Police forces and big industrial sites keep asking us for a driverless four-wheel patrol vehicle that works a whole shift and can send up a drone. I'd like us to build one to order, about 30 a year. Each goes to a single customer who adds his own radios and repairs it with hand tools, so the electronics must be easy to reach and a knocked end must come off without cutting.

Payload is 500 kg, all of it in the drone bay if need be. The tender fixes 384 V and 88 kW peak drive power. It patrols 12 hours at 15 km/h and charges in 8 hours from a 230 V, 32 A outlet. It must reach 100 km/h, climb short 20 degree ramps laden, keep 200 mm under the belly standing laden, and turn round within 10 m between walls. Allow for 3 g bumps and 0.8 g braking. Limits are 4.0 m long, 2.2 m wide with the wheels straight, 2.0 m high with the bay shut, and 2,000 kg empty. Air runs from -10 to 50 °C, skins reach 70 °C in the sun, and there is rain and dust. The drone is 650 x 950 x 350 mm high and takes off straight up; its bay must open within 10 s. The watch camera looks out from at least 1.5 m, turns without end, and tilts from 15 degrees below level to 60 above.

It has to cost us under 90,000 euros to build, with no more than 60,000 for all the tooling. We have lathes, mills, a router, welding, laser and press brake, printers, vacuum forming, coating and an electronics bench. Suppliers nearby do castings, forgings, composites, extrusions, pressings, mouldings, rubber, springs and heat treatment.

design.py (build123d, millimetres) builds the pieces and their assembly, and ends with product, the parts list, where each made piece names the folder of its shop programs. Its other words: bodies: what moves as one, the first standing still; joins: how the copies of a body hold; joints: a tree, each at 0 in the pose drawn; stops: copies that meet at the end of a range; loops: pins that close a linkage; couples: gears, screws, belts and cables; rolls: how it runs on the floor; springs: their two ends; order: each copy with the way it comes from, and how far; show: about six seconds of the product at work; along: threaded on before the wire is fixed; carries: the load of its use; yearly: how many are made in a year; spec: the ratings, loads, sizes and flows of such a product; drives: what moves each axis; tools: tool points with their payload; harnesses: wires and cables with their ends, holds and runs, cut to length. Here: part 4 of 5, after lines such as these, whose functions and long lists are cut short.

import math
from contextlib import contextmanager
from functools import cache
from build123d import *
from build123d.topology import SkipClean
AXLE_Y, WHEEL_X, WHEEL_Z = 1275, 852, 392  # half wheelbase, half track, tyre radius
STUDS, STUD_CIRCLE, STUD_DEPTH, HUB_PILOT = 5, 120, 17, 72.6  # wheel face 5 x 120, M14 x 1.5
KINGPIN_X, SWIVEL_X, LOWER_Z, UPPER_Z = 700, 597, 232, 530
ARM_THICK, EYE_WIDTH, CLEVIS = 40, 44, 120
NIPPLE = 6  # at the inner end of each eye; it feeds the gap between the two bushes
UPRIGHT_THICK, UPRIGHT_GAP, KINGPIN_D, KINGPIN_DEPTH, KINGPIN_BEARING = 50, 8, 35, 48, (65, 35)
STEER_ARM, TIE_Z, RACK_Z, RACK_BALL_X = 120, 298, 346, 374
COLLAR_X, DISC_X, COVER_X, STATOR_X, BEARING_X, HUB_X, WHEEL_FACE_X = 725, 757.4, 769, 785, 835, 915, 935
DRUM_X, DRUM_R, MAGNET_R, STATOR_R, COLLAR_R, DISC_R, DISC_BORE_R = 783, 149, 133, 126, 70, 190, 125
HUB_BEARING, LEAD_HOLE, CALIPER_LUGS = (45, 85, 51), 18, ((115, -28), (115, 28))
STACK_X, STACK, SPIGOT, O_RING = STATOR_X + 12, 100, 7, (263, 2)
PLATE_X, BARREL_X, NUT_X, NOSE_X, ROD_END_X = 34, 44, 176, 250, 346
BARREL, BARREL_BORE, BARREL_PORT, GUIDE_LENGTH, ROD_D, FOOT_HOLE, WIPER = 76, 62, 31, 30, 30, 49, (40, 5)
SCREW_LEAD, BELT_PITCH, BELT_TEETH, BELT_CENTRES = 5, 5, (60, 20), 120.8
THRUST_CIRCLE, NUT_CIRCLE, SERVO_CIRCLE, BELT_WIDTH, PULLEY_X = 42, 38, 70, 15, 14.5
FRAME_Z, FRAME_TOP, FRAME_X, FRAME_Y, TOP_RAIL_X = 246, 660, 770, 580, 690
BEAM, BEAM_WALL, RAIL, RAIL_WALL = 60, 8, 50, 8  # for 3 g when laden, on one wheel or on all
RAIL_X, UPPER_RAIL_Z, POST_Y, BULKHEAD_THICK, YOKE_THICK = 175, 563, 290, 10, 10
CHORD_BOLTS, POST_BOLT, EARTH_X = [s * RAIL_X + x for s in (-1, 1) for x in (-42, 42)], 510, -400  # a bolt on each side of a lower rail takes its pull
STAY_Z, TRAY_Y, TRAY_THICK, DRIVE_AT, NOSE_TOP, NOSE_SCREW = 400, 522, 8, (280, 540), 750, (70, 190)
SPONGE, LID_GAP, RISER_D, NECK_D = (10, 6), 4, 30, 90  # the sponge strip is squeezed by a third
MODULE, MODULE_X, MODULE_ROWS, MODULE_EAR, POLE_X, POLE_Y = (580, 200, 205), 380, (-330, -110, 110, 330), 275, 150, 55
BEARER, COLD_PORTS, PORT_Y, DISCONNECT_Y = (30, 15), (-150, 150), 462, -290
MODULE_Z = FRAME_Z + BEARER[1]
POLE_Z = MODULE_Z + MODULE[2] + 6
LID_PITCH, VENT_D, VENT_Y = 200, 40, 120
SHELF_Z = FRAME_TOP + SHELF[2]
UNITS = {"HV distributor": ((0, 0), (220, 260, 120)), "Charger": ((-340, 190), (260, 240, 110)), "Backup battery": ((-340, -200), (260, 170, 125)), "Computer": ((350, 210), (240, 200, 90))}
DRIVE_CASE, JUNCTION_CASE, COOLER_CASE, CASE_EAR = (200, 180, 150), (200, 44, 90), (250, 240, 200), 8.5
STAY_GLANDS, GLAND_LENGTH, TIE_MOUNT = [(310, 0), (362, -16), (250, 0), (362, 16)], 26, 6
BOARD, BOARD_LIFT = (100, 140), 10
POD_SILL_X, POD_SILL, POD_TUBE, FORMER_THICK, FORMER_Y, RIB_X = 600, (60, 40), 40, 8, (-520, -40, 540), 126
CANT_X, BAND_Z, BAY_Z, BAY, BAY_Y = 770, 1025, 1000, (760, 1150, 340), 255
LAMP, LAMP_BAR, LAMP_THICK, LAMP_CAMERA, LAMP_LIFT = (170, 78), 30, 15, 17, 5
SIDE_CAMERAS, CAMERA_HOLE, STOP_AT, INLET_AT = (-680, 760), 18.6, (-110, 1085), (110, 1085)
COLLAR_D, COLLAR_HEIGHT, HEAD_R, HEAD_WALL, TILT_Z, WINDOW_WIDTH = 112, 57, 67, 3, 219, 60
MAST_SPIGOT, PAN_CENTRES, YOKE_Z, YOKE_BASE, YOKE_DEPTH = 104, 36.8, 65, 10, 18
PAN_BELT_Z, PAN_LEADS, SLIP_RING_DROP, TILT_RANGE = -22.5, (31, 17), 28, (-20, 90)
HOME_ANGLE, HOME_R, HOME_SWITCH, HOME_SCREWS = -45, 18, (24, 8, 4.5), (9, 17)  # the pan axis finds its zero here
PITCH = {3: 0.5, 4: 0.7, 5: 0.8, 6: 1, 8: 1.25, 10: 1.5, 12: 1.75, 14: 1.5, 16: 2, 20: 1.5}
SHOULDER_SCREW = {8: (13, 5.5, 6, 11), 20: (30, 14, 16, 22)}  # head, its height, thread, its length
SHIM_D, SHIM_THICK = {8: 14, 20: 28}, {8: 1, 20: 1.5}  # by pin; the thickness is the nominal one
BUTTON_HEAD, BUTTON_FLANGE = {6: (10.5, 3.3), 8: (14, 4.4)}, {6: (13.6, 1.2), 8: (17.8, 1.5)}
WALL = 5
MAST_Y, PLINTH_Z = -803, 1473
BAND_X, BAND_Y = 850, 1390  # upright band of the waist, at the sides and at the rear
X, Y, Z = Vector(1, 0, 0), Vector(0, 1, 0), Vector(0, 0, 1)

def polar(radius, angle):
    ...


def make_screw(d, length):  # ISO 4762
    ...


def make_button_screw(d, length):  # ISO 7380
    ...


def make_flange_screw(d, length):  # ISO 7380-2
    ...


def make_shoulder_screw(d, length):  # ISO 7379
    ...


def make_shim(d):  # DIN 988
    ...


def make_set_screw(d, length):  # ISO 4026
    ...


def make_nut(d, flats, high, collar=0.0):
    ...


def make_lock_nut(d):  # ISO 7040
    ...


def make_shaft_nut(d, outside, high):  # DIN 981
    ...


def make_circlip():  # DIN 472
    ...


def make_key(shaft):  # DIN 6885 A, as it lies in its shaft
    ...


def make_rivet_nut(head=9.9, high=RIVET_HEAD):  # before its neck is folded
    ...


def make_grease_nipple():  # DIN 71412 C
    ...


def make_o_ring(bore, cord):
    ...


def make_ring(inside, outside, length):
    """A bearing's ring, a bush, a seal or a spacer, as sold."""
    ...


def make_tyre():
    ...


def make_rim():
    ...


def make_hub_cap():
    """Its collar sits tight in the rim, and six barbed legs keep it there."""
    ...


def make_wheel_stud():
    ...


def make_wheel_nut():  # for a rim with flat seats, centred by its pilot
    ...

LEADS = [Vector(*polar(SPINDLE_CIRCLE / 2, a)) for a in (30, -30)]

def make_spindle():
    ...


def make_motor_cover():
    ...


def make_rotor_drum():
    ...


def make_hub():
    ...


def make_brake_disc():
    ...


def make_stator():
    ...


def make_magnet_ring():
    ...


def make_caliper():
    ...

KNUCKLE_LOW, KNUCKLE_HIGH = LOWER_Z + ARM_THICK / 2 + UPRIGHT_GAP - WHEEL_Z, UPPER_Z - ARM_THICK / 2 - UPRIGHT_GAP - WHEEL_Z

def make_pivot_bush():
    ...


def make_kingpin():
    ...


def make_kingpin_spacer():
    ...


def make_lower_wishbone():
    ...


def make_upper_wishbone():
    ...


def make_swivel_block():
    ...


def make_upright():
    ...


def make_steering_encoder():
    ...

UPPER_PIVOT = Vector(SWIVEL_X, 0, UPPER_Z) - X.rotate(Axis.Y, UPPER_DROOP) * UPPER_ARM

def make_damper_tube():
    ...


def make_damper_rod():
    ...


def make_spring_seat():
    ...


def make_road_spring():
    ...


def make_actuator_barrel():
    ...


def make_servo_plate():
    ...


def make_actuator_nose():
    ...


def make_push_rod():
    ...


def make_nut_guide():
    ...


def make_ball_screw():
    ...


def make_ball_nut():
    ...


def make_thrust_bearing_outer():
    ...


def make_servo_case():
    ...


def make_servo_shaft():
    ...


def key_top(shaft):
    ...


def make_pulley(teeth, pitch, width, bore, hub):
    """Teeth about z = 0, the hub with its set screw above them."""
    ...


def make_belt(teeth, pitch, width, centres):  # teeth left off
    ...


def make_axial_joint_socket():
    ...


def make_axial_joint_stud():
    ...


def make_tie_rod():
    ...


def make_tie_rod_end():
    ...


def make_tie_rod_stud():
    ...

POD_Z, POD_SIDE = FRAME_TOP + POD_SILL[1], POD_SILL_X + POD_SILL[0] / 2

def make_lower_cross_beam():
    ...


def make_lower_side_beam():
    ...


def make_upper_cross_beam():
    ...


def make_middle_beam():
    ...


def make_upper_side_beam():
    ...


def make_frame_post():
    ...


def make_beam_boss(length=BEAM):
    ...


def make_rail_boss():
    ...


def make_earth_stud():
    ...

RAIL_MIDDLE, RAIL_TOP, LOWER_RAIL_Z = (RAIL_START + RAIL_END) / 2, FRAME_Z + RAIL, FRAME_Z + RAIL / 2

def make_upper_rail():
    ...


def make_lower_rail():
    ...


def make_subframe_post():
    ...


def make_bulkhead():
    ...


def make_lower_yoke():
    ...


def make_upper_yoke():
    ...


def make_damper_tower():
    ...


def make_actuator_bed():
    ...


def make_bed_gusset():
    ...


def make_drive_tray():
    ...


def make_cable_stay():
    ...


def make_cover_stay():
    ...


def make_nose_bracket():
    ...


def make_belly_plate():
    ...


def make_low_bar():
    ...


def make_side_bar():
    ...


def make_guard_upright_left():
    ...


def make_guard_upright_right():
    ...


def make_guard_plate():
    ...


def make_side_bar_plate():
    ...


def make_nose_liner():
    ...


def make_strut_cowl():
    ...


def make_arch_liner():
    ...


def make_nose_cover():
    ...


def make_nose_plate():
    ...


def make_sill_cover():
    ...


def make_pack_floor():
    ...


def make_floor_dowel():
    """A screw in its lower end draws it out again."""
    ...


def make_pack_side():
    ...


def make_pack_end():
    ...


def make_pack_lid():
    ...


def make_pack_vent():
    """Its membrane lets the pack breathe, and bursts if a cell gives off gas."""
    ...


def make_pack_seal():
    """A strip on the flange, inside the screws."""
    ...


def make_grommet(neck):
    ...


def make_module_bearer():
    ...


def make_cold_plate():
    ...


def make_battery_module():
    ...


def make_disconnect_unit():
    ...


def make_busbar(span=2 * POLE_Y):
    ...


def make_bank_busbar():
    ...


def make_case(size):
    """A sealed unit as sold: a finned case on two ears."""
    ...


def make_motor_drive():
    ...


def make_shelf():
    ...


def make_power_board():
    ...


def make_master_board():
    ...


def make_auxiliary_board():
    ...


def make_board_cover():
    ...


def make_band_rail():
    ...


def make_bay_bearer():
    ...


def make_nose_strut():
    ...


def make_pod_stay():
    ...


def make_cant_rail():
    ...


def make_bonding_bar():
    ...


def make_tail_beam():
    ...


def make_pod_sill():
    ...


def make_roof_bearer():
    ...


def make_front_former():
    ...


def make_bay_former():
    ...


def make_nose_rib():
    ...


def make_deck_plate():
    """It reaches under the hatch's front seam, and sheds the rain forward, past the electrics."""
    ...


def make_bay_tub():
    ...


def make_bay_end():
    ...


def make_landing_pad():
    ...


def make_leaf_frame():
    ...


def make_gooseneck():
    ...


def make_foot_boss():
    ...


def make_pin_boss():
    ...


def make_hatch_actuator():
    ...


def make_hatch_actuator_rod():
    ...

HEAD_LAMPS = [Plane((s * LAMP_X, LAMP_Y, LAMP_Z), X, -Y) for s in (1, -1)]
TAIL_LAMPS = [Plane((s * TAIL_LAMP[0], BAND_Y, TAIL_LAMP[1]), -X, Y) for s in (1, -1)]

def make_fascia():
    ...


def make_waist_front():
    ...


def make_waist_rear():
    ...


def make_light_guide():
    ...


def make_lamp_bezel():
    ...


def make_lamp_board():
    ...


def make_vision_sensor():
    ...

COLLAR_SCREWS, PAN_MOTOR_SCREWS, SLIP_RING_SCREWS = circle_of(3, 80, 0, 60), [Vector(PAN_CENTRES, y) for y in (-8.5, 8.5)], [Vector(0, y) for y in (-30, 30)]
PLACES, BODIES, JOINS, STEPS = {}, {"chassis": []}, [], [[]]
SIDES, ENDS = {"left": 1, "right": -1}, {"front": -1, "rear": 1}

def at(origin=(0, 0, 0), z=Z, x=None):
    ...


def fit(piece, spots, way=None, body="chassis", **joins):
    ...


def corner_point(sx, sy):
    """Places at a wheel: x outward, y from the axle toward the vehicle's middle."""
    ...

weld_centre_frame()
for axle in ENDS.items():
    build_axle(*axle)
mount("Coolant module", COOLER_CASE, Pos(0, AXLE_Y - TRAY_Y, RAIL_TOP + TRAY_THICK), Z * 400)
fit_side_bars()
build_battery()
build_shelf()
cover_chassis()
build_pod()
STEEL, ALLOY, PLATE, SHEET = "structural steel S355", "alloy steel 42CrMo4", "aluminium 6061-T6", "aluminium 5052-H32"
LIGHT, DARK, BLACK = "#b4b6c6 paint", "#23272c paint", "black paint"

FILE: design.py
MADE = [  # material, finish, pieces
    ("ASA", LIGHT, "Hood, Flank left, Flank right, Roof panel, Leaf left, Leaf right"),
    ("ASA", DARK, "Fascia, Roof surround, Surround rail, Plinth, Waist front, Waist left, Waist right, Waist rear, Nose cover, Sill cover"),
    (STEEL, BLACK, "Lower cross beam, Lower side beam, Upper cross beam, Upper side beam, Middle beam, Frame post, Beam boss, Arch liner"),
    (STEEL, BLACK, "Lower rail, Upper rail, Subframe post, Rail boss, Bulkhead, Lower yoke, Upper yoke, Damper tower, Actuator bed, Bed gusset, Drive tray, Cable stay, Cover stay, Nose bracket"),
    (STEEL, BLACK, "Pod sill, Front former, Bay former, Foot boss, Band rail, Cant rail, Nose rib, Bonding bar, Tail beam, Deck plate, Roof bearer, Bay bearer, Nose strut, Bay tub, Bay end, Pod stay"),
    ("stainless steel 304", "#30363d paint", "Low bar, Guard upright left, Guard upright right, Guard plate, Nose liner, Strut cowl, Side bar, Side bar plate"),
    ("aluminium 7075-T6", "black anodised aluminium", "Lower wishbone, Upper wishbone, Swivel block, Upright, Hub"),
    (PLATE, "black anodised aluminium", "Motor cover, Actuator barrel, Actuator nose, Servo plate"),
    (PLATE, "#3a424b paint", "Nose plate"),
    (PLATE, "#2a72a8 anodised aluminium", "Pan collar"),
    (PLATE, "aluminium", "Gooseneck, Pan shaft, Pin boss"),
    (SHEET, "aluminium", "Board cover, Leaf frame, Mast plate"),
    (SHEET, BLACK, "Belly plate, Pack floor, Pack side, Pack end, Pack lid, Shelf"),
    (PLATE, BLACK, "Module bearer"),
    (ALLOY, "blackened steel", "Spindle, Kingpin"),
    ("steel C45", "blackened steel", "Rotor drum, Tie rod, Kingpin spacer"),
    ("stainless steel 420", "stainless steel", "Brake disc, Push rod"),
    ("spring steel", BLACK, "Road spring"),
    ("phosphor bronze", "bronze", "Pivot bush, Nut guide"),
    ("copper", "copper", "Busbar, Bank busbar"),
    ("acetal (POM)", "black plastic", "Lamp bezel"),
    ("PP", "black plastic", "Landing pad"),
    ("acrylic", "#fff6e0 plastic", "Light guide"),
    ("PA12", "black plastic", "Head yoke, Camera cradle"),
    ("PA12", "#d4d6de paint", "Head front, Head rear"),
    ("resin", "#08090b plastic", "Head window"),
    ("FR4", "green plastic", "Power board, Master board, Auxiliary board, Lamp board")]


def thread(d, start, length, way=Z, male=False, pitch=None):
    return {"male": male, "d": d, "pitch": pitch or PITCH[d], "from": Vector(start), "to": Vector(start) + way * length}


def bought(name, grams, finish="steel", material="steel", threads=(), **more):
    return {"bought": name, "grams": grams, "finish": finish, "material": material, "threads": list(threads), **more}


def unit(name, grams, threads=()):
    return bought(name, grams, "dark grey paint", "aluminium", threads)


HUB_BEARING_NAME, KINGPIN_BEARING_NAME = "double-row angular contact ball bearing 45 x 85 x 51, sealed", "double-row tapered roller bearing 35 x 65 x 35, sealed"
MOTOR = "frameless outer-rotor motor 384 V 22 kW, 400 N m rated, 950 N m peak, 820 rpm, with Hall sensors and thermistor"
DAMPER, BALL_SCREW, THRUST = "coil-over damper 46 mm with bushed eyes and end buffers", "ball screw and nut 16 x 5, 13 kN", "screw support bearing ZKLF 12 x 55 x 25"
SERVO, RAM = "servo motor 48 V 600 W, 1.9 N m, 3000 rpm, with CAN drive, encoder and power-off brake of 2 N m", "electric linear actuator 24 V, 600 N, 30 mm/s, stroke 300, eyes 8, self-locking, with adjustable end switches"
AXIAL_JOINT, TIE_ROD_END = "axial ball joint M16, 30 degrees each way", "tie-rod ball joint M16, 30 degrees each way"
PAN_MOTOR, TILT_MOTOR, SLIP_RING = "gear motor 25 mm, 24 V 6 W, 0.4 N m, with encoder", "gimbal servo actuator 36 mm, 24 V, 0.4 N m", "capsule slip ring 22 mm, 12 ways, 2 A"
PIECES = {name: {"folder": name.lower().replace(" ", "_"), "material": material, "finish": finish} for material, finish, names in MADE for name in names.split(", ")}
PIECES["Tail light guide"] = {**PIECES["Light guide"], "finish": "#c0141e plastic"}
STANDARDS = {"Screw": "ISO4762", "Button screw": "ISO7380", "Set screw": "ISO4026", "Tapping screw": "TAPPING", "Lock nut": "ISO7040", "Jam nut": "ISO4035"}
PIECES |= {name: {"bought": f"{STANDARDS[kind]} {size}"} for name in PLACES for kind, _, size in [name.rpartition(" ")] if kind in STANDARDS}
PIECES |= {f"Shoulder screw {d}x{length}": bought(f"ISO 7379 shoulder screw, {d} across, {length} long, M{size}", grams, "blackened steel", threads=[thread(size, Z * -length, tail, -Z, True)])
           for d, length, grams in ((20, 70, 275), (20, 120, 400), (8, 12, 12), (8, 20, 15)) for size, tail in [SHOULDER_SCREW[d][2:]]}
PIECES |= {f"Flange screw M{d}x{length}": bought(f"flanged button head screw M{d}, {length} long, flange {BUTTON_FLANGE[d][0]}, class 10.9", grams, f"{finish} steel", threads=[thread(d, Z * 0, length, -Z, True)])
           for d, length, grams, finish in ((6, 12, 4.5, "blackened"), (6, 20, 6, "blackened"), (8, 16, 11, "zinc"))}
PIECES |= {f"Shim ring {d}": bought(f"shim ring {d} x {SHIM_D[d]} x {SHIM_THICK[d]}, stainless steel, DIN 988", grams, "stainless steel", "stainless steel") for d, grams in ((20, 3.5), (8, 0.8))}
PIECES |= {
    "Tyre": bought("tubeless tyre 285/40 R22", 16000, "black rubber", "rubber"),
    "Rim": bought("alloy wheel 22 x 10 J, 5 x 120", 14500, "#2b2d33 paint", "aluminium"),
    "Hub cap": bought("wheel centre cap 72.6", 28, "black plastic", "ABS"),
    "Wheel stud": bought("screw-in wheel stud M14 x 1.5 x 52, 10.9, with locking patch", 58, "blackened steel", threads=[thread(14, Z * 0, STUD_DEPTH, Z, True), thread(14, Z * 26, 26, Z, True)]),
    "Wheel nut": bought("flanged wheel nut M14 x 1.5, 19 across flats, flat seat 28", 40, "blackened steel", threads=[thread(14, Z * 0, 18, pitch=1.5)]),
    "Stator": bought(MOTOR, 24500, "copper"),
    "Magnet ring": bought(MOTOR, 3400),
    "Hub bearing outer": bought(HUB_BEARING_NAME, 680),
    "Hub bearing inner": bought(HUB_BEARING_NAME, 420),
    "Hub circlip": bought("bore circlip DIN 472 85 x 3, groove 88.5 x 3.15", 30, "blackened steel", "spring steel", flexible=True),
    "Spindle nut": bought("self-locking shaft nut M40 x 1.5, DIN 981", 85, threads=[thread(40, Z * 0, 9, pitch=1.5)]),
    "Motor seal": bought("rotary shaft seal 140 x 170 x 10, type AS, nbr", 110, "black rubber", "rubber NBR"),
    "Motor O-ring": {"bought": f"ORING {O_RING[0]}x{O_RING[1]}"},
    "Caliper": unit("electromechanical brake caliper 48 V with parking lock, for a 12 mm disc", 3400, [thread(12, (*q, COLLAR_X), 24) for q in CALIPER_LUGS]),
    "Kingpin bearing outer": bought(KINGPIN_BEARING_NAME, 320),
    "Kingpin bearing inner": bought(KINGPIN_BEARING_NAME, 220),
    "Grease nipple": bought("grease nipple M6, angled 90 degrees", 7, "zinc steel", threads=[thread(NIPPLE, Z * 0, 5.5, -Z, True)]),
    "Encoder magnet": bought("ring magnet 36 x 20 x 6, magnetised across", 32),
    "Steering encoder": bought("absolute magnetic angle sensor 24 V, CAN, IP67", 240, BLACK, "aluminium"),
    "Damper tube": bought(DAMPER, 2100, BLACK),
    "Damper rod": bought(DAMPER, 1000, "chrome"),
    "Spring seat": bought("slotted coil-over spring cap 76", 260, "black anodised aluminium", "aluminium"),
    "Thrust bearing outer": bought(THRUST, 310),
    "Thrust bearing inner": bought(THRUST, 60),
    "Ball screw": bought(BALL_SCREW, 310, threads=[thread(12, Z * 33, 12, Z, True, 1)]),
    "Ball nut": bought(BALL_SCREW, 190),
    "Ball screw lock nut": bought("self-locking shaft nut M12 x 1, DIN 981", 14, threads=[thread(12, Z * 0, 8, pitch=1)]),
    "Guide bush": bought("wrapped plain bush 30 x 34 x 25, PTFE lined", 38, "bronze", "bronze"),
    "Rod wiper": bought("rod wiper 30 x 40 x 5, metal-cased, nbr", 8, "black rubber", "rubber NBR"),
    "Parallel key 3x18": bought("parallel key DIN6885 A 3 x 3 x 18, steel C45", 1.2),
    "Parallel key 5x18": bought("parallel key DIN6885 A 5 x 5 x 18, steel C45", 3.3),
    "Servo case": unit(SERVO, 2600),
    "Servo shaft": bought(SERVO, 85),
    "Screw pulley": bought("timing pulley HTD 5M, 60 teeth, 15 mm belt, bore 10 with keyway", 320, "aluminium", "aluminium", [thread(4, (key_top(10), 0, BELT_WIDTH / 2 + 6), 8.8, X)]),
    "Servo pulley": bought("timing pulley HTD 5M, 20 teeth, 15 mm belt, bore 14 with keyway", 40, "aluminium", "aluminium", [thread(4, (key_top(14), 0, BELT_WIDTH / 2 + 6), 6, X)]),
    "Steering belt": bought("timing belt round-tooth 5 mm, 15 wide, endless, 450 long, 90 teeth", 27, "black rubber", "rubber", flexible=True),
    "Axial joint socket": bought(AXIAL_JOINT, 220, threads=[thread(16, Z * -48, 20, Z, True)]),
    "Axial joint stud": bought(AXIAL_JOINT, 130, threads=[thread(16, Z * 26, 40, Z, True)]),
    "Tie rod end": bought(TIE_ROD_END, 230, "blackened steel", threads=[thread(16, Z * -66, 40, Z, True)]),
    "Tie rod stud": bought(TIE_ROD_END, 140, threads=[thread(12, Z * -53, 17, Z, True)]),
    "Battery module": unit("LFP battery module 48 V 100 Ah with cell monitor, protection, thermistors and a 190 W heating film on its own poles", 36000,
                           [thread(8, (POLE_X - MODULE_X, y, POLE_Z - MODULE_Z), 16, -Z) for y in (-POLE_Y, POLE_Y)]),
    "Cold plate": bought("liquid cold plate 500 x 930 with riser ports", 8500, "aluminium", "aluminium"),
    "Disconnect unit": unit("battery disconnect unit 400 V 250 A with BMS, contactors, precharge, insulation monitor and fuse", 6500,
                            [thread(8, (s * (POLE_X - 2 * POLE_Y), MODULE_ROWS[0] - POLE_Y - DISCONNECT_Y, POLE_Z - FRAME_Z), 16, -Z) for s in (-1, 1)]),
    "HV distributor": unit("high-voltage distribution unit 400 V 250 A, six fused ways", 6000),
    "Charger": unit("on-board charger 6.6 kW with DC converter 400 V to 48 V 3 kW, CAN", 10500),
    "Backup battery": unit("LFP battery 48 V 15 Ah with BMS, thermistor, main switch and fused outlets", 7800),
    "Computer": unit("rugged GPU computer 48 V 120 W with GNSS, IMU, 5G modem and eight camera inputs", 4500),
    "Motor drive": unit("motor inverter 400 V 22 kW, 130 A peak, CAN, with field weakening, safe torque off by active short circuit, brake output and sensor port", 6800),
    "Junction box": unit("sealed fuse and CAN junction box 48 V and 24 V, 40 A", 900),
    "Coolant module": unit("coolant module 48 V 190 W with pump, tank, radiator, fan and a chiller that takes 0.5 kW of heat", 9000),
    "Power gland": bought("EMC gland M20 x 1.5 for 9 to 14 mm", 44, "nickel", "brass", [thread(20, Z * 0, 6, -Z, True)]),
    "Signal gland": bought("EMC gland M20 x 1.5 for 4 to 7 mm", 60, "nickel", "brass", [thread(20, Z * 0, 6, -Z, True)]),
    "Rivet nut": bought("blind rivet nut M6, reduced head, sheet 0.5-3, steel", 3.4, "zinc steel", threads=[thread(6, Z * -7, 6.9, -Z)]),
    "Spacer rivet nut": bought("blind rivet nut M6, spacer head 4, sheet 0.5-3, steel", 6, "zinc steel", threads=[thread(6, Z * -7, 6.9, -Z)]),
    "Floor dowel": bought("hardened dowel pin 12 x 24, m6, with pull-out thread M6", 19),
    "Pack seal": bought("self-adhesive EPDM sponge strip 10 x 6, 4900 long", 45, "black rubber", "foam"),
    "Pack vent": bought("battery breather and burst vent M40 x 1.5 with gasket, 16 l/min at 1 kPa, IP67", 35, "black plastic", "PA6", [thread(VENT_D, Z * 0, 12, -Z, True, 1.5)]),
    "Pack vent nut": bought("panel nut M40 x 1.5", 9, "black plastic", "PA6", [thread(VENT_D, Z * 0, 7, pitch=1.5)]),
    "Leaf seal": bought("self-adhesive EPDM sponge strip 10 x 5, 1000 long", 8, "black rubber", "foam"),
    "Seam seal": bought("self-adhesive EPDM sponge P-seal, bulb 10, 1290 long", 25, "black rubber", "foam"),
    "Riser grommet": bought("rubber grommet, bore 29, hole 36, sheet 3", 5, "black rubber", "rubber EPDM"),
    "Neck grommet": bought("rubber grommet, bore 89, hole 96, sheet 3", 12, "black rubber", "rubber EPDM"),
    "Earth stud": bought("earth stud M6 with collar and nut", 11, "brass", "brass", [thread(6, Z * 0, BEAM_WALL, -Z, True)]),
    "Tie mount": bought("bonded cable tie mount 20 x 20", 1, "black plastic", "PA6"),
    "Board spacer": bought("aluminium round spacer M3 x 10, plain, outside 6", 0.6, "aluminium", "aluminium"),
    "Lamp spacer": bought("aluminium round spacer M4 x 5, plain, outside 8", 0.5, "aluminium", "aluminium"),
    "Slip ring spacer": bought(f"aluminium round spacer M3 x {SLIP_RING_DROP}, plain, outside 6", 1.6, "aluminium", "aluminium"),
    "Vision sensor": bought("automotive camera M18 x 1, power over coax, IP69", 40, "black plastic", "aluminium", [thread(18, Z * 0, 42, -Z, True, 1)]),
    "Sensor nut": bought("panel nut M18 x 1", 8, threads=[thread(18, Z * 0, 4, pitch=1)]),
    "Stop button": bought("emergency stop button 22 mm, two break contacts, 24 V 6 A", 70, "red plastic", "PA6", [thread(22, Z * 0, 50, -Z, True, 1)]),
    "Stop button nut": bought("panel nut M22 x 1", 12, threads=[thread(22, Z * 0, 5, pitch=1)]),
    "Charge inlet": bought("charging inlet type 2, 230 V 32 A, with cap", 380, "black plastic", "PA6", [thread(60, Z * 0, 60, -Z, True, 2)]),
    "Charge inlet nut": bought("panel nut M60 x 2", 20, "black plastic", "PA6", [thread(60, Z * 0, 8, pitch=2)]),
    "Hatch actuator": unit(RAM, 1050),
    "Hatch actuator rod": bought(RAM, 300, "aluminium", "aluminium"),
    "Pan bearing outer": {"bought": "BEARING 6804"},
    "Pan bearing inner": {"bought": "BEARING 6804"},
    "Pan motor": bought(PAN_MOTOR, 95, threads=[thread(3, q - X * PAN_CENTRES, 6) for q in PAN_MOTOR_SCREWS]),
    "Pan motor shaft": bought(PAN_MOTOR, 5),
    "Pan spacer": bought("spacer ring 20 x 24 x 4", 4),
    "Pan pulley": bought("timing pulley GT2, 60 teeth, 6 mm belt, bore 20", 26, "aluminium", "aluminium", [thread(4, (10, 0, 9), 4, X)]),
    "Pan pinion": bought("timing pulley GT2, 20 teeth, 6 mm belt, bore 4", 5, "aluminium", "aluminium", [thread(4, (2, 0, 9), 4, X)]),
    "Pan belt": bought("timing belt GT2, 6 wide, endless, 158 long, 79 teeth", 2, "black rubber", "rubber", flexible=True),
    "Home switch": bought("Hall switch module 3.3 V, open drain, 5 mT, JST GH socket", 3, "black plastic", "PA6"),
    "Home magnet": bought("disc magnet 4 x 2, N42SH", 0.2),
    "Slip ring": bought(SLIP_RING, 18, "black plastic", "PC"),
    "Slip ring rotor": bought(SLIP_RING, 6, "black plastic", "PC"),
    "Tilt actuator": unit(TILT_MOTOR, 50, [thread(3, X * x, 7) for x in (-10, 10)]),
    "Tilt output": unit(TILT_MOTOR, 20, [thread(3, (x, 0, 19), 7, -Z) for x in (-7, 7)]),
    "Zoom camera": bought("network zoom block camera 24 V 4 W", 130, "black plastic", "aluminium", [thread(3, (0, y, -20), 7) for y in (-12, 12)])}


def copies(name, piece):
    return [spot * piece for spot in PLACES[name]]


# ---------------------------------------------------------------- wiring
# 384 V, 115 A at top speed and 250 A peak: eight modules in series, disconnect unit, distributor, then each motor drive (29 A, 62 A peak) and the charger (17 A).
# A hub motor's phases carry 38 A at 400 N m, and 95 A at 950 N m for a minute at most. Above 60 km/h its drive weakens the field.
# 230 V, 29 A: inlet to charger, with the pilot and proximity lines. The earth goes on to a stud on the frame; pack, pod and guards are bolted to it on bare faces.
#   The BMS sets the charger's current over CAN, and below 5 C no higher than the 4 A that the modules' heating films draw; the charger reports a plug in the inlet, and the master board then keeps the drives off.
# 48 V, 40 A: the charger's converter feeds the backup battery; its fused outlets feed both junction boxes, the computer and the power board.
#   Each junction box feeds two steering servos (10 A), the brake outputs of two motor drives (3 A), and at the rear the coolant module.
# 24 V, 3 x 3 A, 5 A peak: power board to the master board (drive logic, encoders, BMS) and the auxiliary board (lamps, camera head; hatch actuators).
# A motor drive takes its hub motor's phases and Hall sensors, its caliper and its steering encoder. All units share one CAN bus.
# The stop button drops both relays of the master board; ENABLE then opens the contactors and takes the torque off, and the calipers close.
#   Above 60 km/h the drives take it off by shorting the phases, which keeps the back-EMF from the open bus.
HARNESSES, READY_MADE = [], {"RG174 coax": 2.8, "PU hose 16x12": 16}
CUT_LIST = {  # free lengths between plugs and holds
    "motor": [125, 520, 60], "Hall sensors": [125, 470, 110], "brake": [105, 490, 110], "encoder": [180, 500, 110], "servo": [290], "drive bus": [305],
    "drive supply": [470, 97], "pack": [485], "charger": [190], "earth": [325], "converter": [130], "front supply": [490, 470], "rear supply": [440, 330, 475], "front bus": [580, 470],
    "rear bus": [545, 335, 475], "battery bus": [485], "charger bus": [400, 480], "power board": [595], "master board": [105], "auxiliary board": [300], "auxiliary bus": [95],
    "computer bus": [235], "computer": [555], "coolant module": [130], "coolant hose 1": [460], "coolant hose 2": [460], "coolant link": [1260],
    "front left lamp and cameras": [540, 305, 685, 735, 740, 715, 680], "rear left lamp and cameras": [810, 385, 570, 390, 400, 750, 555], "left hatch": [490, 305],
    "front right lamp and cameras": [875, 305, 685, 950, 930, 715, 680], "rear right lamp and cameras": [1150, 385, 570, 785, 765, 750, 555], "right hatch": [1445, 305],
    "stop button": [905, 535, 290], "charging inlet": [365, 500, 410], "pan motor": [620, 520, 245, 50, 310, 29], "mast": [630, 540, 225, 720, 225], "zoom camera": [105, 185], "tilt actuator": [105, 130]}
THREADED = {"fitted_in_place": True}  # the plug goes on after the lead is threaded
CAN = [("CANH", "yellow", 0.1), ("CANL", "green", 0.1)]
BUS = [("+24V", "red", 0.5), *CAN, ("GND", "black", 1), ("ENABLE", "white", 0.5)]


def supply(net, amps, back="GND"):
    return [(net, "red", amps), (back, "black", amps)]


def plug(on, by, point, out):
    return {"on": on, "by": by, "at": Vector(point), "out": out, "row": X if abs(out.X) < 0.5 else Y} | ({} if by in ("lead", "fitting") else {"keyed": "by colour and label"})


def header(board, number):
    return {"board": board if "-" in board else f"{board} board-1", "ref": f"J{number}", "keyed": "by label"}


def tie(on, point, face, bundle, along=Y):
    """A bundle tied to a mount, which is bonded to a face at the end of its host's sub-assembly."""
    steps = next((step["steps"] for step in STEPS[0] if any(on in inner["put"] for inner in step.get("steps", []))), STEPS[0])
    place_in_order = len(steps) if steps is not STEPS[0] else 1 + next(k for k, step in enumerate(steps) if on in step.get("put", []))
    mount_ = fit("Tie mount", at(point, face, along), face * 10, next(body for body, names in BODIES.items() if on in names), glue=on)
    steps.insert(place_in_order, STEPS[0].pop())
    return {"tie": mount_, "at": Vector(point) + face * (TIE_MOUNT + bundle / 2 + 0.2), "along": along}


def gland(piece, point, way, body="chassis"):
    """A gland in a tapped hole, fitted before the covers."""
    name = fit(piece, at(point, way), way * 14, body)
    step = STEPS[0].pop()
    STEPS[0].insert(next(k for k, step in enumerate(STEPS[0]) if "Coolant module-1" in step.get("put", [])), step)
    return {"by": name, "at": point + way * GLAND_LENGTH / 2, "along": way}


def conductors(kind, cores, first, second, skip=0):
    """Single wires, or a cable with its cores, pin to pin; wires leave `skip` pins of their first end to others."""
    if "mm2" in kind or "AWG" in kind:
        return "wires", [[net, f"{first}.{k + skip}", f"{second}.{k}", f"{kind} {colour}", amps] for k, (net, colour, amps) in enumerate(cores, 1)]
    inside = {"cores": [[net, str(k), str(k), colour, amps] for k, (net, colour, amps) in enumerate(cores, 1)]} if cores else {"d": READY_MADE[kind]}
    return "cables", [{"kind": kind, "from": first, "to": second, **inside}]


def harness(name, after, nodes, runs, links, cover=None):
    lengths = iter(CUT_LIST.get(name) or CUT_LIST.get(name.split(" ", 2)[-1], []))
    runs = [[item for step in run[:-1] for item in ([step, next(lengths, 0)] if isinstance(step, str) else [step])] + run[-1:] for run in runs]
    entry = {"name": name, "after": after, "ends": {k: v for k, v in nodes.items() if "along" not in v}, "holds": {k: v for k, v in nodes.items() if "along" in v},
             "runs": [{"via": run, "cover": cover} if cover else run for run in runs], "wires": [], "cables": []}
    for link in links:
        sort, items = conductors(*link)
        entry[sort] += items
    HARNESSES.append(entry)


def lead(name, after, kind, cores, *way, cover=None):
    """A harness without branches: its ends and holds stand in its way."""
    run = [f"p{k}" if isinstance(step, dict) else step for k, step in enumerate(way)]
    harness(name, after, {key: step for key, step in zip(run, way) if isinstance(step, dict)}, [run], [(kind, cores, run[0], run[-1])], cover)


def wire_corner(corner, sx, sy, n):
    p, out, mid = corner_point(sx, sy), X * sx, Y * -sy
    drive, box, done, (y, z, _) = f"Motor drive-{n}", f"Junction box-{(n + 1) // 2}", "Coolant module-1", LEADS[0]
    arm = (p(SWIVEL_X, 0, UPPER_Z) - p(*UPPER_PIVOT)).normalized()
    arm_top = out.cross(Z).cross(arm)

    def from_stator(piece, height):
        return plug(f"Stator-{n}", "lead", p(STATOR_X, y, height), -out) | {"pitch": 2}, gland(piece, p(COLLAR_X - UPRIGHT_THICK, y, height), -out, f"{corner} upright")

    def to_drive(by, k):
        x, height = STAY_GLANDS[k]
        socket = plug(drive, by, p(x, DRIVE_AT[1] - DRIVE_CASE[1] / 2, STAY_Z + height), -mid) | THREADED
        return gland("Signal gland" if k else "Power gland", p(x, POST_Y + RAIL / 2, STAY_Z + height), -mid), socket

    lead(f"{corner} motor", done, "10 mm2 silicone 600 V", [(phase, "orange", 38) for phase in "UVW"],
         *from_stator("Power gland", WHEEL_Z + z), p(520, 85, 430), p(360, 180, 420), *to_drive("M40 3", 0), cover="orange braid")
    lead(f"{corner} Hall sensors", done, "6x0.25 screened robot cable", supply("+5V", 0.1) + [(net, "white", 0.1) for net in ("HA", "HB", "HC", "NTC")],
         *from_stator("Signal gland", WHEEL_Z - z), p(530, 85, 375), p(400, 190, 385), *to_drive("M12 8", 1))
    lead(f"{corner} brake", done, "4x0.5 robot cable", supply("+48V", 3) + CAN,
         plug(f"Caliper-{n}", "lead", p(COLLAR_X + 18, 130, WHEEL_Z + 53), (Z - mid).normalized()),
         tie(f"Upright-{n}", p(KINGPIN_X, 63.3, WHEEL_Z + 82), (mid * (KNUCKLE_HIGH - 70) + Z * 39).normalized(), 5.7, -out), p(540, 110, 470), p(400, 180, 450), *to_drive("M12 4", 3))
    lead(f"{corner} encoder", done, "4x0.34 screened robot cable", supply("+24V", 0.1) + CAN, plug(f"Steering encoder-{n}", "lead", p(KINGPIN_X - 28, 0, 580), -out),
         tie(f"Upper wishbone-{n}", p(*UPPER_PIVOT) + arm * 245 + mid * 40 + arm_top * ARM_THICK / 2, arm_top, 6, (mid - arm * 0.6).normalized()),
         p(490, 190, 510), p(310, 200, 450), *to_drive("M12 5", 2))
    lead(f"{corner} servo", done, "4x1.5 cable", supply("+48V", 10) + CAN, plug(f"Servo case-{n}", "Deutsch 4", p(BARREL_X + 175, STEER_ARM, RACK_Z + BELT_CENTRES), out),
         p(285, 180, 470), p(200, 243, 420), plug(box, "Deutsch 4", p(JUNCTION_CASE[0] / 2, 245, STAY_Z), out))
    lead(f"{corner} drive bus", done, "6x0.5 screened cable", BUS + [("+48V", "brown", 3)], plug(drive, "Deutsch 6", p(DRIVE_AT[0], 460, 510), -mid),
         p(200, 370, 505), plug(box, "Deutsch 6", p(75, 290, STAY_Z + JUNCTION_CASE[1] / 2), Z))
    lead(f"{corner} drive supply", "Board cover-1", "2x10 screened cable 600 V orange", supply("HV+", 29, "HV-"), plug(drive, "M40 2", p(DRIVE_AT[0], 510, 530), mid),
         (sx * 215, sy * 520, 585), tie("Shelf-1", (sx * 78, sy * 315, SHELF_Z), Z, 14.4), plug("HV distributor-1", "M40 2", (sx * 78, sy * 130, 695), -mid))


def wire_chassis():
    done, top, under = "Board cover-1", STAY_Z + JUNCTION_CASE[1] / 2, FRAME_TOP - BEAM
    pack, battery, rear = "Disconnect unit-1", "Backup battery-1", corner_point(1, 1)
    lead("pack", done, "50 mm2 silicone 600 V", [("HV+", "orange", 115), ("HV-", "orange", 115)], plug(pack, "SB175", (0, DISCONNECT_Y - 28, 550), -Y),
         (0, -470, 645), plug("HV distributor-1", "SB175", (0, -130, 740), -Y), cover="orange braid")
    lead("charger", done, "2x4 screened cable 600 V orange", supply("HV+", 17, "HV-"), plug("HV distributor-1", "M23 2", (-110, -70, 730), -X), plug("Charger-1", "M23 2", (-320, 70, 730), -Y))
    earth = Vector(EARTH_X, FRAME_Y - BEAM / 2, FRAME_TOP - BEAM / 2)
    lead("earth", done, "6 mm2 flex", [("PE", "green-yellow", 0)], {"on": "Charger-1", "by": "ring M6", "at": Vector(EARTH_X, 310, 720), "out": X, "row": Y},
         (-320, 420, 700), {"on": "Earth stud-1", "by": "ring M6", "at": earth - Y * 6, "out": X, "row": -Y})
    lead("converter", done, "16 mm2 silicone", supply("+48V", 40), plug("Charger-1", "SB50", (-430, 70, 700), -Y), plug(battery, "SB50", (-430, -115, 730), Y))
    lead("front supply", done, "6 mm2 flex", supply("+48V", 26), plug(battery, "SB50", (-400, -285, 710), -Y), (-280, -440, 660),
         tie("Upper cross beam-1", (-60, -FRAME_Y, under), -Z, 10.2), (-35, -900, 540), plug("Junction box-1", "SB50", (-28, -985, top), Z), cover="braid")
    lead("rear supply", done, "6 mm2 flex", supply("+48V", 30), plug(battery, "SB50", (-245, -115, 690), Y), (-165, 50, 685), tie("Shelf-1", (-160, 315, SHELF_Z), Z, 10.2),
         (-100, 470, 610), tie("Upper cross beam-2", (-30, FRAME_Y, under), -Z, 10.2), (-28, 900, 545), plug("Junction box-2", "SB50", (-28, 985, top), Z), cover="braid")
    lead("front bus", "Auxiliary board-1", "5x0.5 screened cable", BUS, header("Master", 2), (336, -290, 745), (260, -460, 640),
         tie("Upper cross beam-1", (60, -FRAME_Y, under), -Z, 6.8), (35, -900, 530), plug("Junction box-1", "Deutsch 6", (30, -985, top), Z))
    lead("rear bus", "Auxiliary board-1", "5x0.5 screened cable", BUS, header("Master", 3), (310, -50, 745), (175, 80, 690), tie("Shelf-1", (170, 315, SHELF_Z), Z, 6.8),
         (100, 470, 610), tie("Upper cross beam-2", (30, FRAME_Y, under), -Z, 6.8), (30, 900, 535), plug("Junction box-2", "Deutsch 6", (30, 985, top), Z))
    lead("battery bus", "Auxiliary board-1", "5x0.5 screened cable", BUS, header("Master", 4), (300, -290, 740), (230, -380, 650), plug(pack, "Deutsch 6", (34, DISCONNECT_Y, 550), X))
    lead("charger bus", done, "3x0.25 screened cable", CAN + [("GND", "black", 0.1)], plug(pack, "M12 3", (-34, DISCONNECT_Y, 550), -X), (-200, -220, 570),
         tie("Middle beam-1", (-270, 0, under), -Z, 4.8), (-270, 350, 610), plug("Charger-1", "M12 3", (-270, 310, 695), Y))
    lead("power board", "Auxiliary board-1", "AWG18", supply("+48V", 4), header("Power", 1), (180, -290, 760), (0, -320, 800), plug(battery, "Deutsch 2", (-250, -285, 760), -Y), cover="braid")
    lead("master board", "Auxiliary board-1", "AWG20", supply("+24V>VIN", 3), header("Power", 2), (283, -112, 730), header("Master", 1))
    lead("auxiliary board", "Auxiliary board-1", "AWG20", [("+24V_AUX>VIN", "red", 3), ("+24V_HATCH>VHATCH", "brown", 3), ("GND", "black", 3), ("GND", "black", 3)],
         header("Power", 3), (310, -160, 745), header("Auxiliary", 1), cover="braid")
    lead("auxiliary bus", "Auxiliary board-1", "AWG24", CAN + [("GND", "black", 0.1)], header("Master", 7), (392, -228, 720), header("Auxiliary", 2), cover="twisted")
    lead("computer bus", "Auxiliary board-1", "3x0.25 screened cable", CAN + [("GND", "black", 0.1)], header("Master", 6), (350, -50, 735), plug("Computer-1", "M12 3", (300, 110, 690), -Y))
    lead("computer", done, "2x1.5 cable", supply("+48V", 3), plug(battery, "Deutsch 2", (-210, -160, 765), X), (-100, -90, 810), (90, 80, 805), plug("Computer-1", "Deutsch 2", (230, 150, 735), -X))
    lead("coolant module", "Coolant module-1", "4x0.5 cable", supply("+48V", 4) + CAN, plug("Junction box-2", "Deutsch 4", rear(0, 270, STAY_Z - JUNCTION_CASE[1] / 2), -Z),
         plug("Coolant module-1", "Deutsch 4", rear(0, TRAY_Y - COOLER_CASE[1] / 2, 320), Y))
    inner, outer = (MODULE_X + x for x in COLD_PORTS)
    for n, s in enumerate((1, -1), 1):
        lead(f"coolant hose {n}", "@battery", "PU hose 16x12", [], plug("Coolant module-1", "fitting", (s * 90, 800, RAIL_TOP + TRAY_THICK + COOLER_CASE[2]), Z),
             (s * 90, 615, 550), plug(f"Cold plate-{n}", "fitting", (s * (inner - 15), PORT_Y, 535), X * -s))
    lead("coolant link", "@battery", "PU hose 16x12", [], plug("Cold plate-1", "fitting", (outer, PORT_Y - 15, 520), -Y), (0, 300, 514), plug("Cold plate-2", "fitting", (-outer, PORT_Y - 15, 520), -Y))


def under_former(x, k, bundle):
    return tie(f"Bay former-{k}" if k else "Front former-1", (x, FORMER_Y[k], 920), -Z, bundle)


def on_rib(k, bundle):
    inward = X * (-1) ** k
    return tie(f"Nose rib-{k}", Vector(0, -740, 1285) - inward * (RIB_X - FORMER_THICK / 2), inward, bundle, Z)

def wire_pod():
    mast = Vector(0, MAST_Y, PLINTH_Z)
    for k, (side, s) in enumerate(SIDES.items()):
        for end, sy, lamp, n, former, stay, y in (("front", -1, HEAD_LAMPS[k], 1 + k, under_former(s * 200, 0, 5.2), tie(f"Nose rib-{k + 1}", (s * (RIB_X + FORMER_THICK / 2), -800, 945), X * s, 4.4), SIDE_CAMERAS[0]),
                                                  ("rear", 1, TAIL_LAMPS[k], 3 + k, under_former(s * 230, 2, 5.2), tie(f"Tail beam-{k + 1}", (s * 178, 900, 980), X * s, 4.4), SIDE_CAMERAS[1])):
            face = 210 + sy * 100
            nodes = {"board": header("Auxiliary", 6 + n), "lamp": header(f"Lamp board-{n}", 1), "former": former, "stay": stay,
                     "port 1": plug("Computer-1", "SMA", (400 + s * 15, face, 735), Y * sy), "port 2": plug("Computer-1", "SMA", (400 + s * 45, face, 735), Y * sy),
                     "camera 1": plug(f"Vision sensor-{n}", "SMA", lamp.from_local_coords((0, LAMP_CAMERA, -34)), -lamp.z_dir),
                     "camera 2": plug(f"Vision sensor-{5 + 2 * k + (sy > 0)}", "SMA", (s * (BAND_X - 42), y, BAND_Z), X * -s)}
            over = (330 + s * 60, 200 + sy * 210, 830)
            harness(f"{end} {side} lamp and cameras", "@right waist", nodes,
                    [["board", (450 + s * 20, -170 + sy * 130, 750), (300 + s * 80, sy * 380, 870), "former", "stay", "lamp"],
                     ["port 1", over, "former"], ["port 2", over, "former"], ["former", (s * 350, y, 960), "camera 2"], ["stay", "camera 1"]],
                    [("AWG22", supply("+24V", 0.1, "HEAD>GND" if sy < 0 else "TAIL>GND"), "board", "lamp"), *(("RG174 coax", [], f"port {c}", f"camera {c}") for c in (1, 2))])
        lead(f"{side} hatch", f"@{side} hatch", "2x0.75 cable", supply(f"{side.upper()}1", 2.5, f"{side.upper()}2"), header("Auxiliary", 3 + k), (460 + s * 24, -30, 760), (40 + s * 440, 30, 800 - s * 50), (s * 540, 120, 735),
             tie(f"Pod sill-{k + 1}", (s * 590, 300, POD_Z), Z, 5.6), plug(f"Hatch actuator-{k + 1}", "lead", (s * 446, 480.9, 853), -Y))
    lead("stop button", "@tail", "4x0.34 cable", [("+24V", "red", 0.1), ("STOP1", "white", 0.1), ("+24V", "brown", 0.1), ("STOP2", "grey", 0.1)], header("Master", 5), (340, -30, 765), (150, 200, 840),
         under_former(-100, 2, 5.2), tie("Tail beam-2", (-138, 1050, 980), X, 5.2), plug("Stop button-1", "M12 4", (STOP_AT[0], BAND_Y - 50, STOP_AT[1]), -Y))
    lead("charging inlet", "@tail", "5x6 cable 600 V orange", [("L", "brown", 29), ("N", "blue", 29), ("PE", "green-yellow", 0), ("CP", "white 0.5 mm2", 0.1), ("PP", "grey 0.5 mm2", 0.1)],
         plug("Charge inlet-1", "lead", (INLET_AT[0], BAND_Y - 60, INLET_AT[1]), -Y),
         tie("Tail beam-1", (138, 1000, 980), -X, 14.8), under_former(20, 2, 14.8), plug("Charger-1", "M40 5", (-210, 265, 735), X))
    pan, home = [*supply("PAN1", 0.3, "PAN2"), *supply("+3V3", 0.1), ("ENCA", "white", 0.1), ("ENCB", "grey", 0.1)], Vector(polar(1, HOME_ANGLE))
    harness("pan motor", "@camera mast",
            {"board": header("Auxiliary", 5) | THREADED, "former": under_former(100, 0, 4.2), "rib": on_rib(1, 4.2),
             "plate": {"by": "glue", "on": "Mast plate-1", "at": mast + (*PAN_LEADS, -7), "along": Z},  # potted in the plate's hole
             "motor": plug("Pan motor-1", "lead", mast + (32.8, 11.7, 40), ((Vector(PAN_LEADS) - X * PAN_CENTRES).normalized() - Z).normalized()),
             "mount": tie("Mast plate-1", mast + home * 70 - Z * (WALL + 4), -Z, 2.6, home),
             "home": plug("Home switch-1", "JST GH 3", mast + home * (HOME_R + HOME_SWITCH[0] - 2.5) - Z * 11.5, home) | {"row": Z.cross(home)}},
            [["board", (440, -300, 760), "former", (100, -700, 1000), "rib", mast + (*PAN_LEADS, -70), "plate", mast + (*PAN_LEADS, 18), "motor"], ["rib", mast + home * 100 - Z * 60, "mount", "home"]],
            [("AWG26", pan, "board", "motor"), ("AWG26", [*supply("+3V3", 0.1), ("HOME", "blue", 0.1)], "board", "home", len(pan))], "tape")
    harness("mast", "@camera mast",
            {"board": header("Auxiliary", 6), "port": plug("Computer-1", "M8 2", (270, 110, 735), -Y), "former": under_former(40, 0, 5.6), "rib": on_rib(2, 5.6),
             "ring": plug("Slip ring-1", "lead", mast + (0, 4, -58), -Z), "video": plug("Slip ring-1", "lead", mast + (0, -4, -58), -Z)},
            [["board", (420, -300, 760), "former", (-70, -700, 1000), "rib", "ring"], ["port", (220, -20, 820), "former"], ["rib", "video"]],
            [("AWG26", supply("+24V", 0.6) + CAN, "board", "ring"), ("2x0.14 screened cable", supply("ETH+", 0.1, "ETH-"), "port", "video")], "tape")
    for name, s, cores, way in (("zoom camera", 1, supply("+24V", 0.2) + supply("ETH+", 0.1, "ETH-"), [mast + (0, 45, 170), plug("Zoom camera-1", "JST GH 4", mast + (0, 26, TILT_Z), Y) | THREADED]),
                                ("tilt actuator", -1, supply("+24V", 0.4) + CAN, [plug("Tilt actuator-1", "JST GH 4", mast + (37, 0, TILT_Z - 18), -Z) | THREADED])):
        lead(name, "@camera", "AWG28 silicone", cores, plug("Slip ring rotor-1", "lead", mast + (0, s * 1.5, -21), Z), {"tie": "Head yoke-1", "at": mast + (0, s * 6.3, YOKE_Z + 18), "along": Z}, *way)


CORNERS = {f"{end} {side}": (sx, sy) for end, sy in ENDS.items() for side, sx in SIDES.items()}
for count, (title, signs) in enumerate(CORNERS.items(), 1):
    wire_corner(title, *signs, count)
wire_chassis()
wire_pod()


if __name__ == "__main__":
    assembly = Compound(children=[
        *copies("Lower cross beam", make_lower_cross_beam()),  # Lower cross beam
        *copies("Lower side beam", make_lower_side_beam()),  # Lower side beam
        *copies("Frame post", make_frame_post()),  # Frame post
        *copies("Upper cross beam", make_upper_cross_beam()),  # Upper cross beam
        *copies("Beam boss", make_beam_boss()),  # Beam boss
        *copies("Arch liner", make_arch_liner()),  # Arch liner
        *copies("Upper side beam", make_upper_side_beam()),  # Upper side beam
        *copies("Middle beam", make_middle_beam()),  # Middle beam
        *copies("Lower rail", make_lower_rail()),  # Lower rail
        *copies("Lower yoke", make_lower_yoke()),  # Lower yoke
        *copies("Drive tray", make_drive_tray()),  # Drive tray
        *copies("Actuator bed", make_actuator_bed()),  # Actuator bed
        *copies("Bed gusset", make_bed_gusset()),  # Bed gusset
        *copies("Subframe post", make_subframe_post()),  # Subframe post
        *copies("Upper rail", make_upper_rail()),  # Upper rail
        *copies("Rail boss", make_rail_boss()),  # Rail boss
        *copies("Bulkhead", make_bulkhead()),  # Bulkhead
        *copies("Upper yoke", make_upper_yoke()),  # Upper yoke
        *copies("Damper tower", make_damper_tower()),  # Damper tower
        *copies("Cover stay", make_cover_stay()),  # Cover stay
        *copies("Cable stay", make_cable_stay()),  # Cable stay
        *copies("Nose bracket", make_nose_bracket()),  # Nose bracket
        *copies("Screw M12x30", make_screw(12, 30)),  # Screw M12x30
        *copies("Junction box", make_case(JUNCTION_CASE)),  # Junction box
        *copies("Screw M6x16", make_screw(6, 16)),  # Screw M6x16
        *copies("Motor drive", make_motor_drive()),  # Motor drive
        *copies("Servo plate", make_servo_plate()),  # Servo plate
        *copies("Thrust bearing outer", make_thrust_bearing_outer()),  # Thrust bearing outer
        *copies("Thrust bearing inner", make_ring(12, 24.9, 25)),  # Thrust bearing inner
        *copies("Screw M6x25", make_screw(6, 25)),  # Screw M6x25
        *copies("Ball screw", make_ball_screw()),  # Ball screw
        *copies("Ball nut", make_ball_nut()),  # Ball nut
        *copies("Nut guide", make_nut_guide()),  # Nut guide
        *copies("Push rod", make_push_rod()),  # Push rod
        *copies("Screw M5x35", make_screw(5, 35)),  # Screw M5x35
        *copies("Ball screw lock nut", make_shaft_nut(12, 22, 8)),  # Ball screw lock nut
        *copies("Actuator barrel", make_actuator_barrel()),  # Actuator barrel
        *copies("Actuator nose", make_actuator_nose()),  # Actuator nose
        *copies("Guide bush", make_ring(ROD_D + 0.02, ROD_D + 4, GUIDE_LENGTH - WIPER[1])),  # Guide bush
        *copies("Rod wiper", make_ring(ROD_D, *WIPER)),  # Rod wiper
        *copies("Screw M6x45", make_screw(6, 45)),  # Screw M6x45
        *copies("Servo case", make_servo_case()),  # Servo case
        *copies("Servo shaft", make_servo_shaft()),  # Servo shaft
        *copies("Screw M5x16", make_screw(5, 16)),  # Screw M5x16
        *copies("Parallel key 3x18", make_key(10)),  # Parallel key 3x18
        *copies("Screw pulley", make_pulley(BELT_TEETH[0], BELT_PITCH, BELT_WIDTH, 10, 30)),  # Screw pulley
        *copies("Set screw M4x6", make_set_screw(4, 6)),  # Set screw M4x6
        *copies("Parallel key 5x18", make_key(14)),  # Parallel key 5x18
        *copies("Servo pulley", make_pulley(BELT_TEETH[1], BELT_PITCH, BELT_WIDTH, 14, 30)),  # Servo pulley
        *copies("Steering belt", make_belt(BELT_TEETH, BELT_PITCH, BELT_WIDTH, BELT_CENTRES)),  # Steering belt
        *copies("Screw M12x90", make_screw(12, 90)),  # Screw M12x90
        *copies("Damper tube", make_damper_tube()),  # Damper tube
        *copies("Damper rod", make_damper_rod()),  # Damper rod
        *copies("Road spring", make_road_spring()),  # Road spring
        *copies("Spring seat", make_spring_seat()),  # Spring seat
        *copies("Shoulder screw 20x70", make_shoulder_screw(20, 70)),  # Shoulder screw 20x70
        *copies("Lock nut M16", make_lock_nut(16)),  # Lock nut M16
        *copies("Lower wishbone", make_lower_wishbone()),  # Lower wishbone
        *copies("Pivot bush", make_pivot_bush()),  # Pivot bush
        *copies("Grease nipple", make_grease_nipple()),  # Grease nipple
        *copies("Upper wishbone", make_upper_wishbone()),  # Upper wishbone
        *copies("Shim ring 20", make_shim(20)),  # Shim ring 20
        *copies("Shoulder screw 20x120", make_shoulder_screw(20, 120)),  # Shoulder screw 20x120
        *copies("Tie rod", make_tie_rod()),  # Tie rod
        *copies("Jam nut M16", make_nut(16, 24, 8)),  # Jam nut M16
        *copies("Axial joint stud", make_axial_joint_stud()),  # Axial joint stud
        *copies("Axial joint socket", make_axial_joint_socket()),  # Axial joint socket
        *copies("Tie rod end", make_tie_rod_end()),  # Tie rod end
        *copies("Tie rod stud", make_tie_rod_stud()),  # Tie rod stud
        *copies("Upright", make_upright()),  # Upright
        *copies("Kingpin spacer", make_kingpin_spacer()),  # Kingpin spacer
        *copies("Swivel block", make_swivel_block()),  # Swivel block
        *copies("Kingpin bearing outer", make_ring(49.1, *KINGPIN_BEARING)),  # Kingpin bearing outer
        *copies("Kingpin bearing inner", make_ring(KINGPIN_D, 49, KINGPIN_BEARING[1])),  # Kingpin bearing inner
        *copies("Kingpin", make_kingpin()),  # Kingpin
        *copies("Screw M12x120", make_screw(12, 120)),  # Screw M12x120
        *copies("Encoder magnet", make_ring(20, 36, 6)),  # Encoder magnet
        *copies("Steering encoder", make_steering_encoder()),  # Steering encoder
        *copies("Spindle", make_spindle()),  # Spindle
        *copies("Stator", make_stator()),  # Stator
        *copies("Screw M10x30", make_screw(10, 30)),  # Screw M10x30
        *copies("Hub", make_hub()),  # Hub
        *copies("Hub bearing outer", make_ring(57.1, *HUB_BEARING[1:])),  # Hub bearing outer
        *copies("Hub bearing inner", make_ring(HUB_BEARING[0], 57, HUB_BEARING[2])),  # Hub bearing inner
        *copies("Hub circlip", make_circlip()),  # Hub circlip
        *copies("Wheel stud", make_wheel_stud()),  # Wheel stud
        *copies("Motor O-ring", make_o_ring(*O_RING)),  # Motor O-ring
        *copies("Rotor drum", make_rotor_drum()),  # Rotor drum
        *copies("Magnet ring", make_magnet_ring()),  # Magnet ring
        *copies("Spindle nut", make_shaft_nut(40, 58, 9)),  # Spindle nut
        *copies("Motor cover", make_motor_cover()),  # Motor cover
        *copies("Motor seal", make_ring(2 * COLLAR_R, 170, 10)),  # Motor seal
        *copies("Brake disc", make_brake_disc()),  # Brake disc
        *copies("Screw M8x180", make_screw(8, 180)),  # Screw M8x180
        *copies("Screw M12x70", make_screw(12, 70)),  # Screw M12x70
        *copies("Caliper", make_caliper()),  # Caliper
        *copies("Lock nut M12", make_lock_nut(12)),  # Lock nut M12
        *copies("Rim", make_rim()),  # Rim
        *copies("Tyre", make_tyre()),  # Tyre
        *copies("Wheel nut", make_wheel_nut()),  # Wheel nut
        *copies("Hub cap", make_hub_cap()),  # Hub cap
        *copies("Coolant module", make_case(COOLER_CASE)),  # Coolant module
        *copies("Side bar", make_side_bar()),  # Side bar
        *copies("Side bar plate", make_side_bar_plate()),  # Side bar plate
        *copies("Pack floor", make_pack_floor()),  # Pack floor
        *copies("Module bearer", make_module_bearer()),  # Module bearer
        *copies("Pack side", make_pack_side()),  # Pack side
        *copies("Pack end", make_pack_end()),  # Pack end
        *copies("Spacer rivet nut", make_rivet_nut(13, LID_GAP)),  # Spacer rivet nut
        *copies("Cold plate", make_cold_plate()),  # Cold plate
        *copies("Disconnect unit", make_disconnect_unit()),  # Disconnect unit
        *copies("Screw M6x12", make_screw(6, 12)),  # Screw M6x12
        *copies("Battery module", make_battery_module()),  # Battery module
        *copies("Screw M8x35", make_screw(8, 35)),  # Screw M8x35
        *copies("Busbar", make_busbar()),  # Busbar
        *copies("Bank busbar", make_bank_busbar()),  # Bank busbar
        *copies("Screw M8x16", make_screw(8, 16)),  # Screw M8x16
        *copies("Pack seal", make_pack_seal()),  # Pack seal
        *copies("Pack lid", make_pack_lid()),  # Pack lid
        *copies("Pack vent", make_pack_vent()),  # Pack vent
        *copies("Pack vent nut", make_nut(VENT_D, 50, 7)),  # Pack vent nut
        *copies("Button screw M6x20", make_button_screw(6, 20)),  # Button screw M6x20
        *copies("Riser grommet", make_grommet(RISER_D)),  # Riser grommet
        *copies("Neck grommet", make_grommet(NECK_D)),  # Neck grommet
        *copies("Flange screw M8x16", make_flange_screw(8, 16)),  # Flange screw M8x16
        *copies("Floor dowel", make_floor_dowel()),  # Floor dowel
        *copies("Earth stud", make_earth_stud()),  # Earth stud
        *copies("Shelf", make_shelf()),  # Shelf
        *copies("Screw M8x20", make_screw(8, 20)),  # Screw M8x20
        *copies("HV distributor", make_case(UNITS["HV distributor"][1])),  # HV distributor
        *copies("Charger", make_case(UNITS["Charger"][1])),  # Charger
        *copies("Backup battery", make_case(UNITS["Backup battery"][1])),  # Backup battery
        *copies("Computer", make_case(UNITS["Computer"][1])),  # Computer
        *copies("Board spacer", make_ring(3.2, 6, BOARD_LIFT)),  # Board spacer
        *copies("Power board", make_power_board()),  # Power board
        *copies("Screw M3x16", make_screw(3, 16)),  # Screw M3x16
        *copies("Master board", make_master_board()),  # Master board
        *copies("Auxiliary board", make_auxiliary_board()),  # Auxiliary board
        *copies("Board cover", make_board_cover()),  # Board cover
        *copies("Low bar", make_low_bar()),  # Low bar
        *copies("Guard upright left", make_guard_upright_left()),  # Guard upright left
        *copies("Guard plate", make_guard_plate()),  # Guard plate
        *copies("Nose liner", make_nose_liner()),  # Nose liner
        *copies("Strut cowl", make_strut_cowl()),  # Strut cowl
        *copies("Guard upright right", make_guard_upright_right()),  # Guard upright right
        *copies("Rivet nut", make_rivet_nut()),  # Rivet nut
        *copies("Nose cover", make_nose_cover()),  # Nose cover
        *copies("Nose plate", make_nose_plate()),  # Nose plate
        *copies("Screw M6x20", make_screw(6, 20)),  # Screw M6x20
        *copies("Belly plate", make_belly_plate()),  # Belly plate
        *copies("Button screw M6x12", make_button_screw(6, 12)),  # Button screw M6x12
        *copies("Sill cover", make_sill_cover()),  # Sill cover
        *copies("Flange screw M6x12", make_flange_screw(6, 12)),  # Flange screw M6x12
        *copies("Pod sill", make_pod_sill()),  # Pod sill
        *copies("Front former", make_front_former()),  # Front former
        *copies("Bay former", make_bay_former()),  # Bay former
        *copies("Foot boss", make_foot_boss()),  # Foot boss
        *copies("Band rail", make_band_rail()),  # Band rail
        *copies("Cant rail", make_cant_rail()),  # Cant rail
        *copies("Nose rib", make_nose_rib()),  # Nose rib
        *copies("Bonding bar", make_bonding_bar()),  # Bonding bar
        *copies("Tail beam", make_tail_beam()),  # Tail beam
        *copies("Bay bearer", make_bay_bearer()),  # Bay bearer
        *copies("Nose strut", make_nose_strut()),  # Nose strut
        *copies("Bay tub", make_bay_tub()),  # Bay tub
        *copies("Bay end", make_bay_end()),  # Bay end
        *copies("Pod stay", make_pod_stay()),  # Pod stay
        *copies("Deck plate", make_deck_plate()),  # Deck plate
        *copies("Roof bearer", make_roof_bearer()),  # Roof bearer
        *copies("Screw M12x25", make_screw(12, 25)),  # Screw M12x25
        *copies("Landing pad", make_landing_pad()),  # Landing pad
        *copies("Lock nut M6", make_lock_nut(6)),  # Lock nut M6
        *copies("Hatch actuator", make_hatch_actuator()),  # Hatch actuator
        *copies("Hatch actuator rod", make_hatch_actuator_rod()),  # Hatch actuator rod
        *copies("Leaf frame", make_leaf_frame()),  # Leaf frame
        *copies("Gooseneck", make_gooseneck()),  # Gooseneck
        *copies("Pin boss", make_pin_boss()),  # Pin boss
        *copies("Shoulder screw 8x12", make_shoulder_screw(8, 12)),  # Shoulder screw 8x12
        *copies("Shim ring 8", make_shim(8)),  # Shim ring 8
        *copies("Shoulder screw 8x20", make_shoulder_screw(8, 20)),  # Shoulder screw 8x20
        *copies("Waist front", make_waist_front()),  # Waist front
        *copies("Fascia", make_fascia()),  # Fascia
        *copies("Lamp bezel", make_lamp_bezel()),  # Lamp bezel
        *copies("Vision sensor", make_vision_sensor()),  # Vision sensor
        *copies("Sensor nut", make_nut(18, 24, 4)),  # Sensor nut
        *copies("Light guide", make_light_guide()),  # Light guide
        *copies("Lamp spacer", make_ring(4.3, 8, LAMP_LIFT)),  # Lamp spacer
        *copies("Lamp board", make_lamp_board()),  # Lamp board
        *copies("Screw M4x20", make_screw(4, 20)),  # Screw M4x20
        *copies("Waist rear", make_waist_rear()),  # Waist rear
        *copies("Tail light guide", make_light_guide()),  # Tail light guide
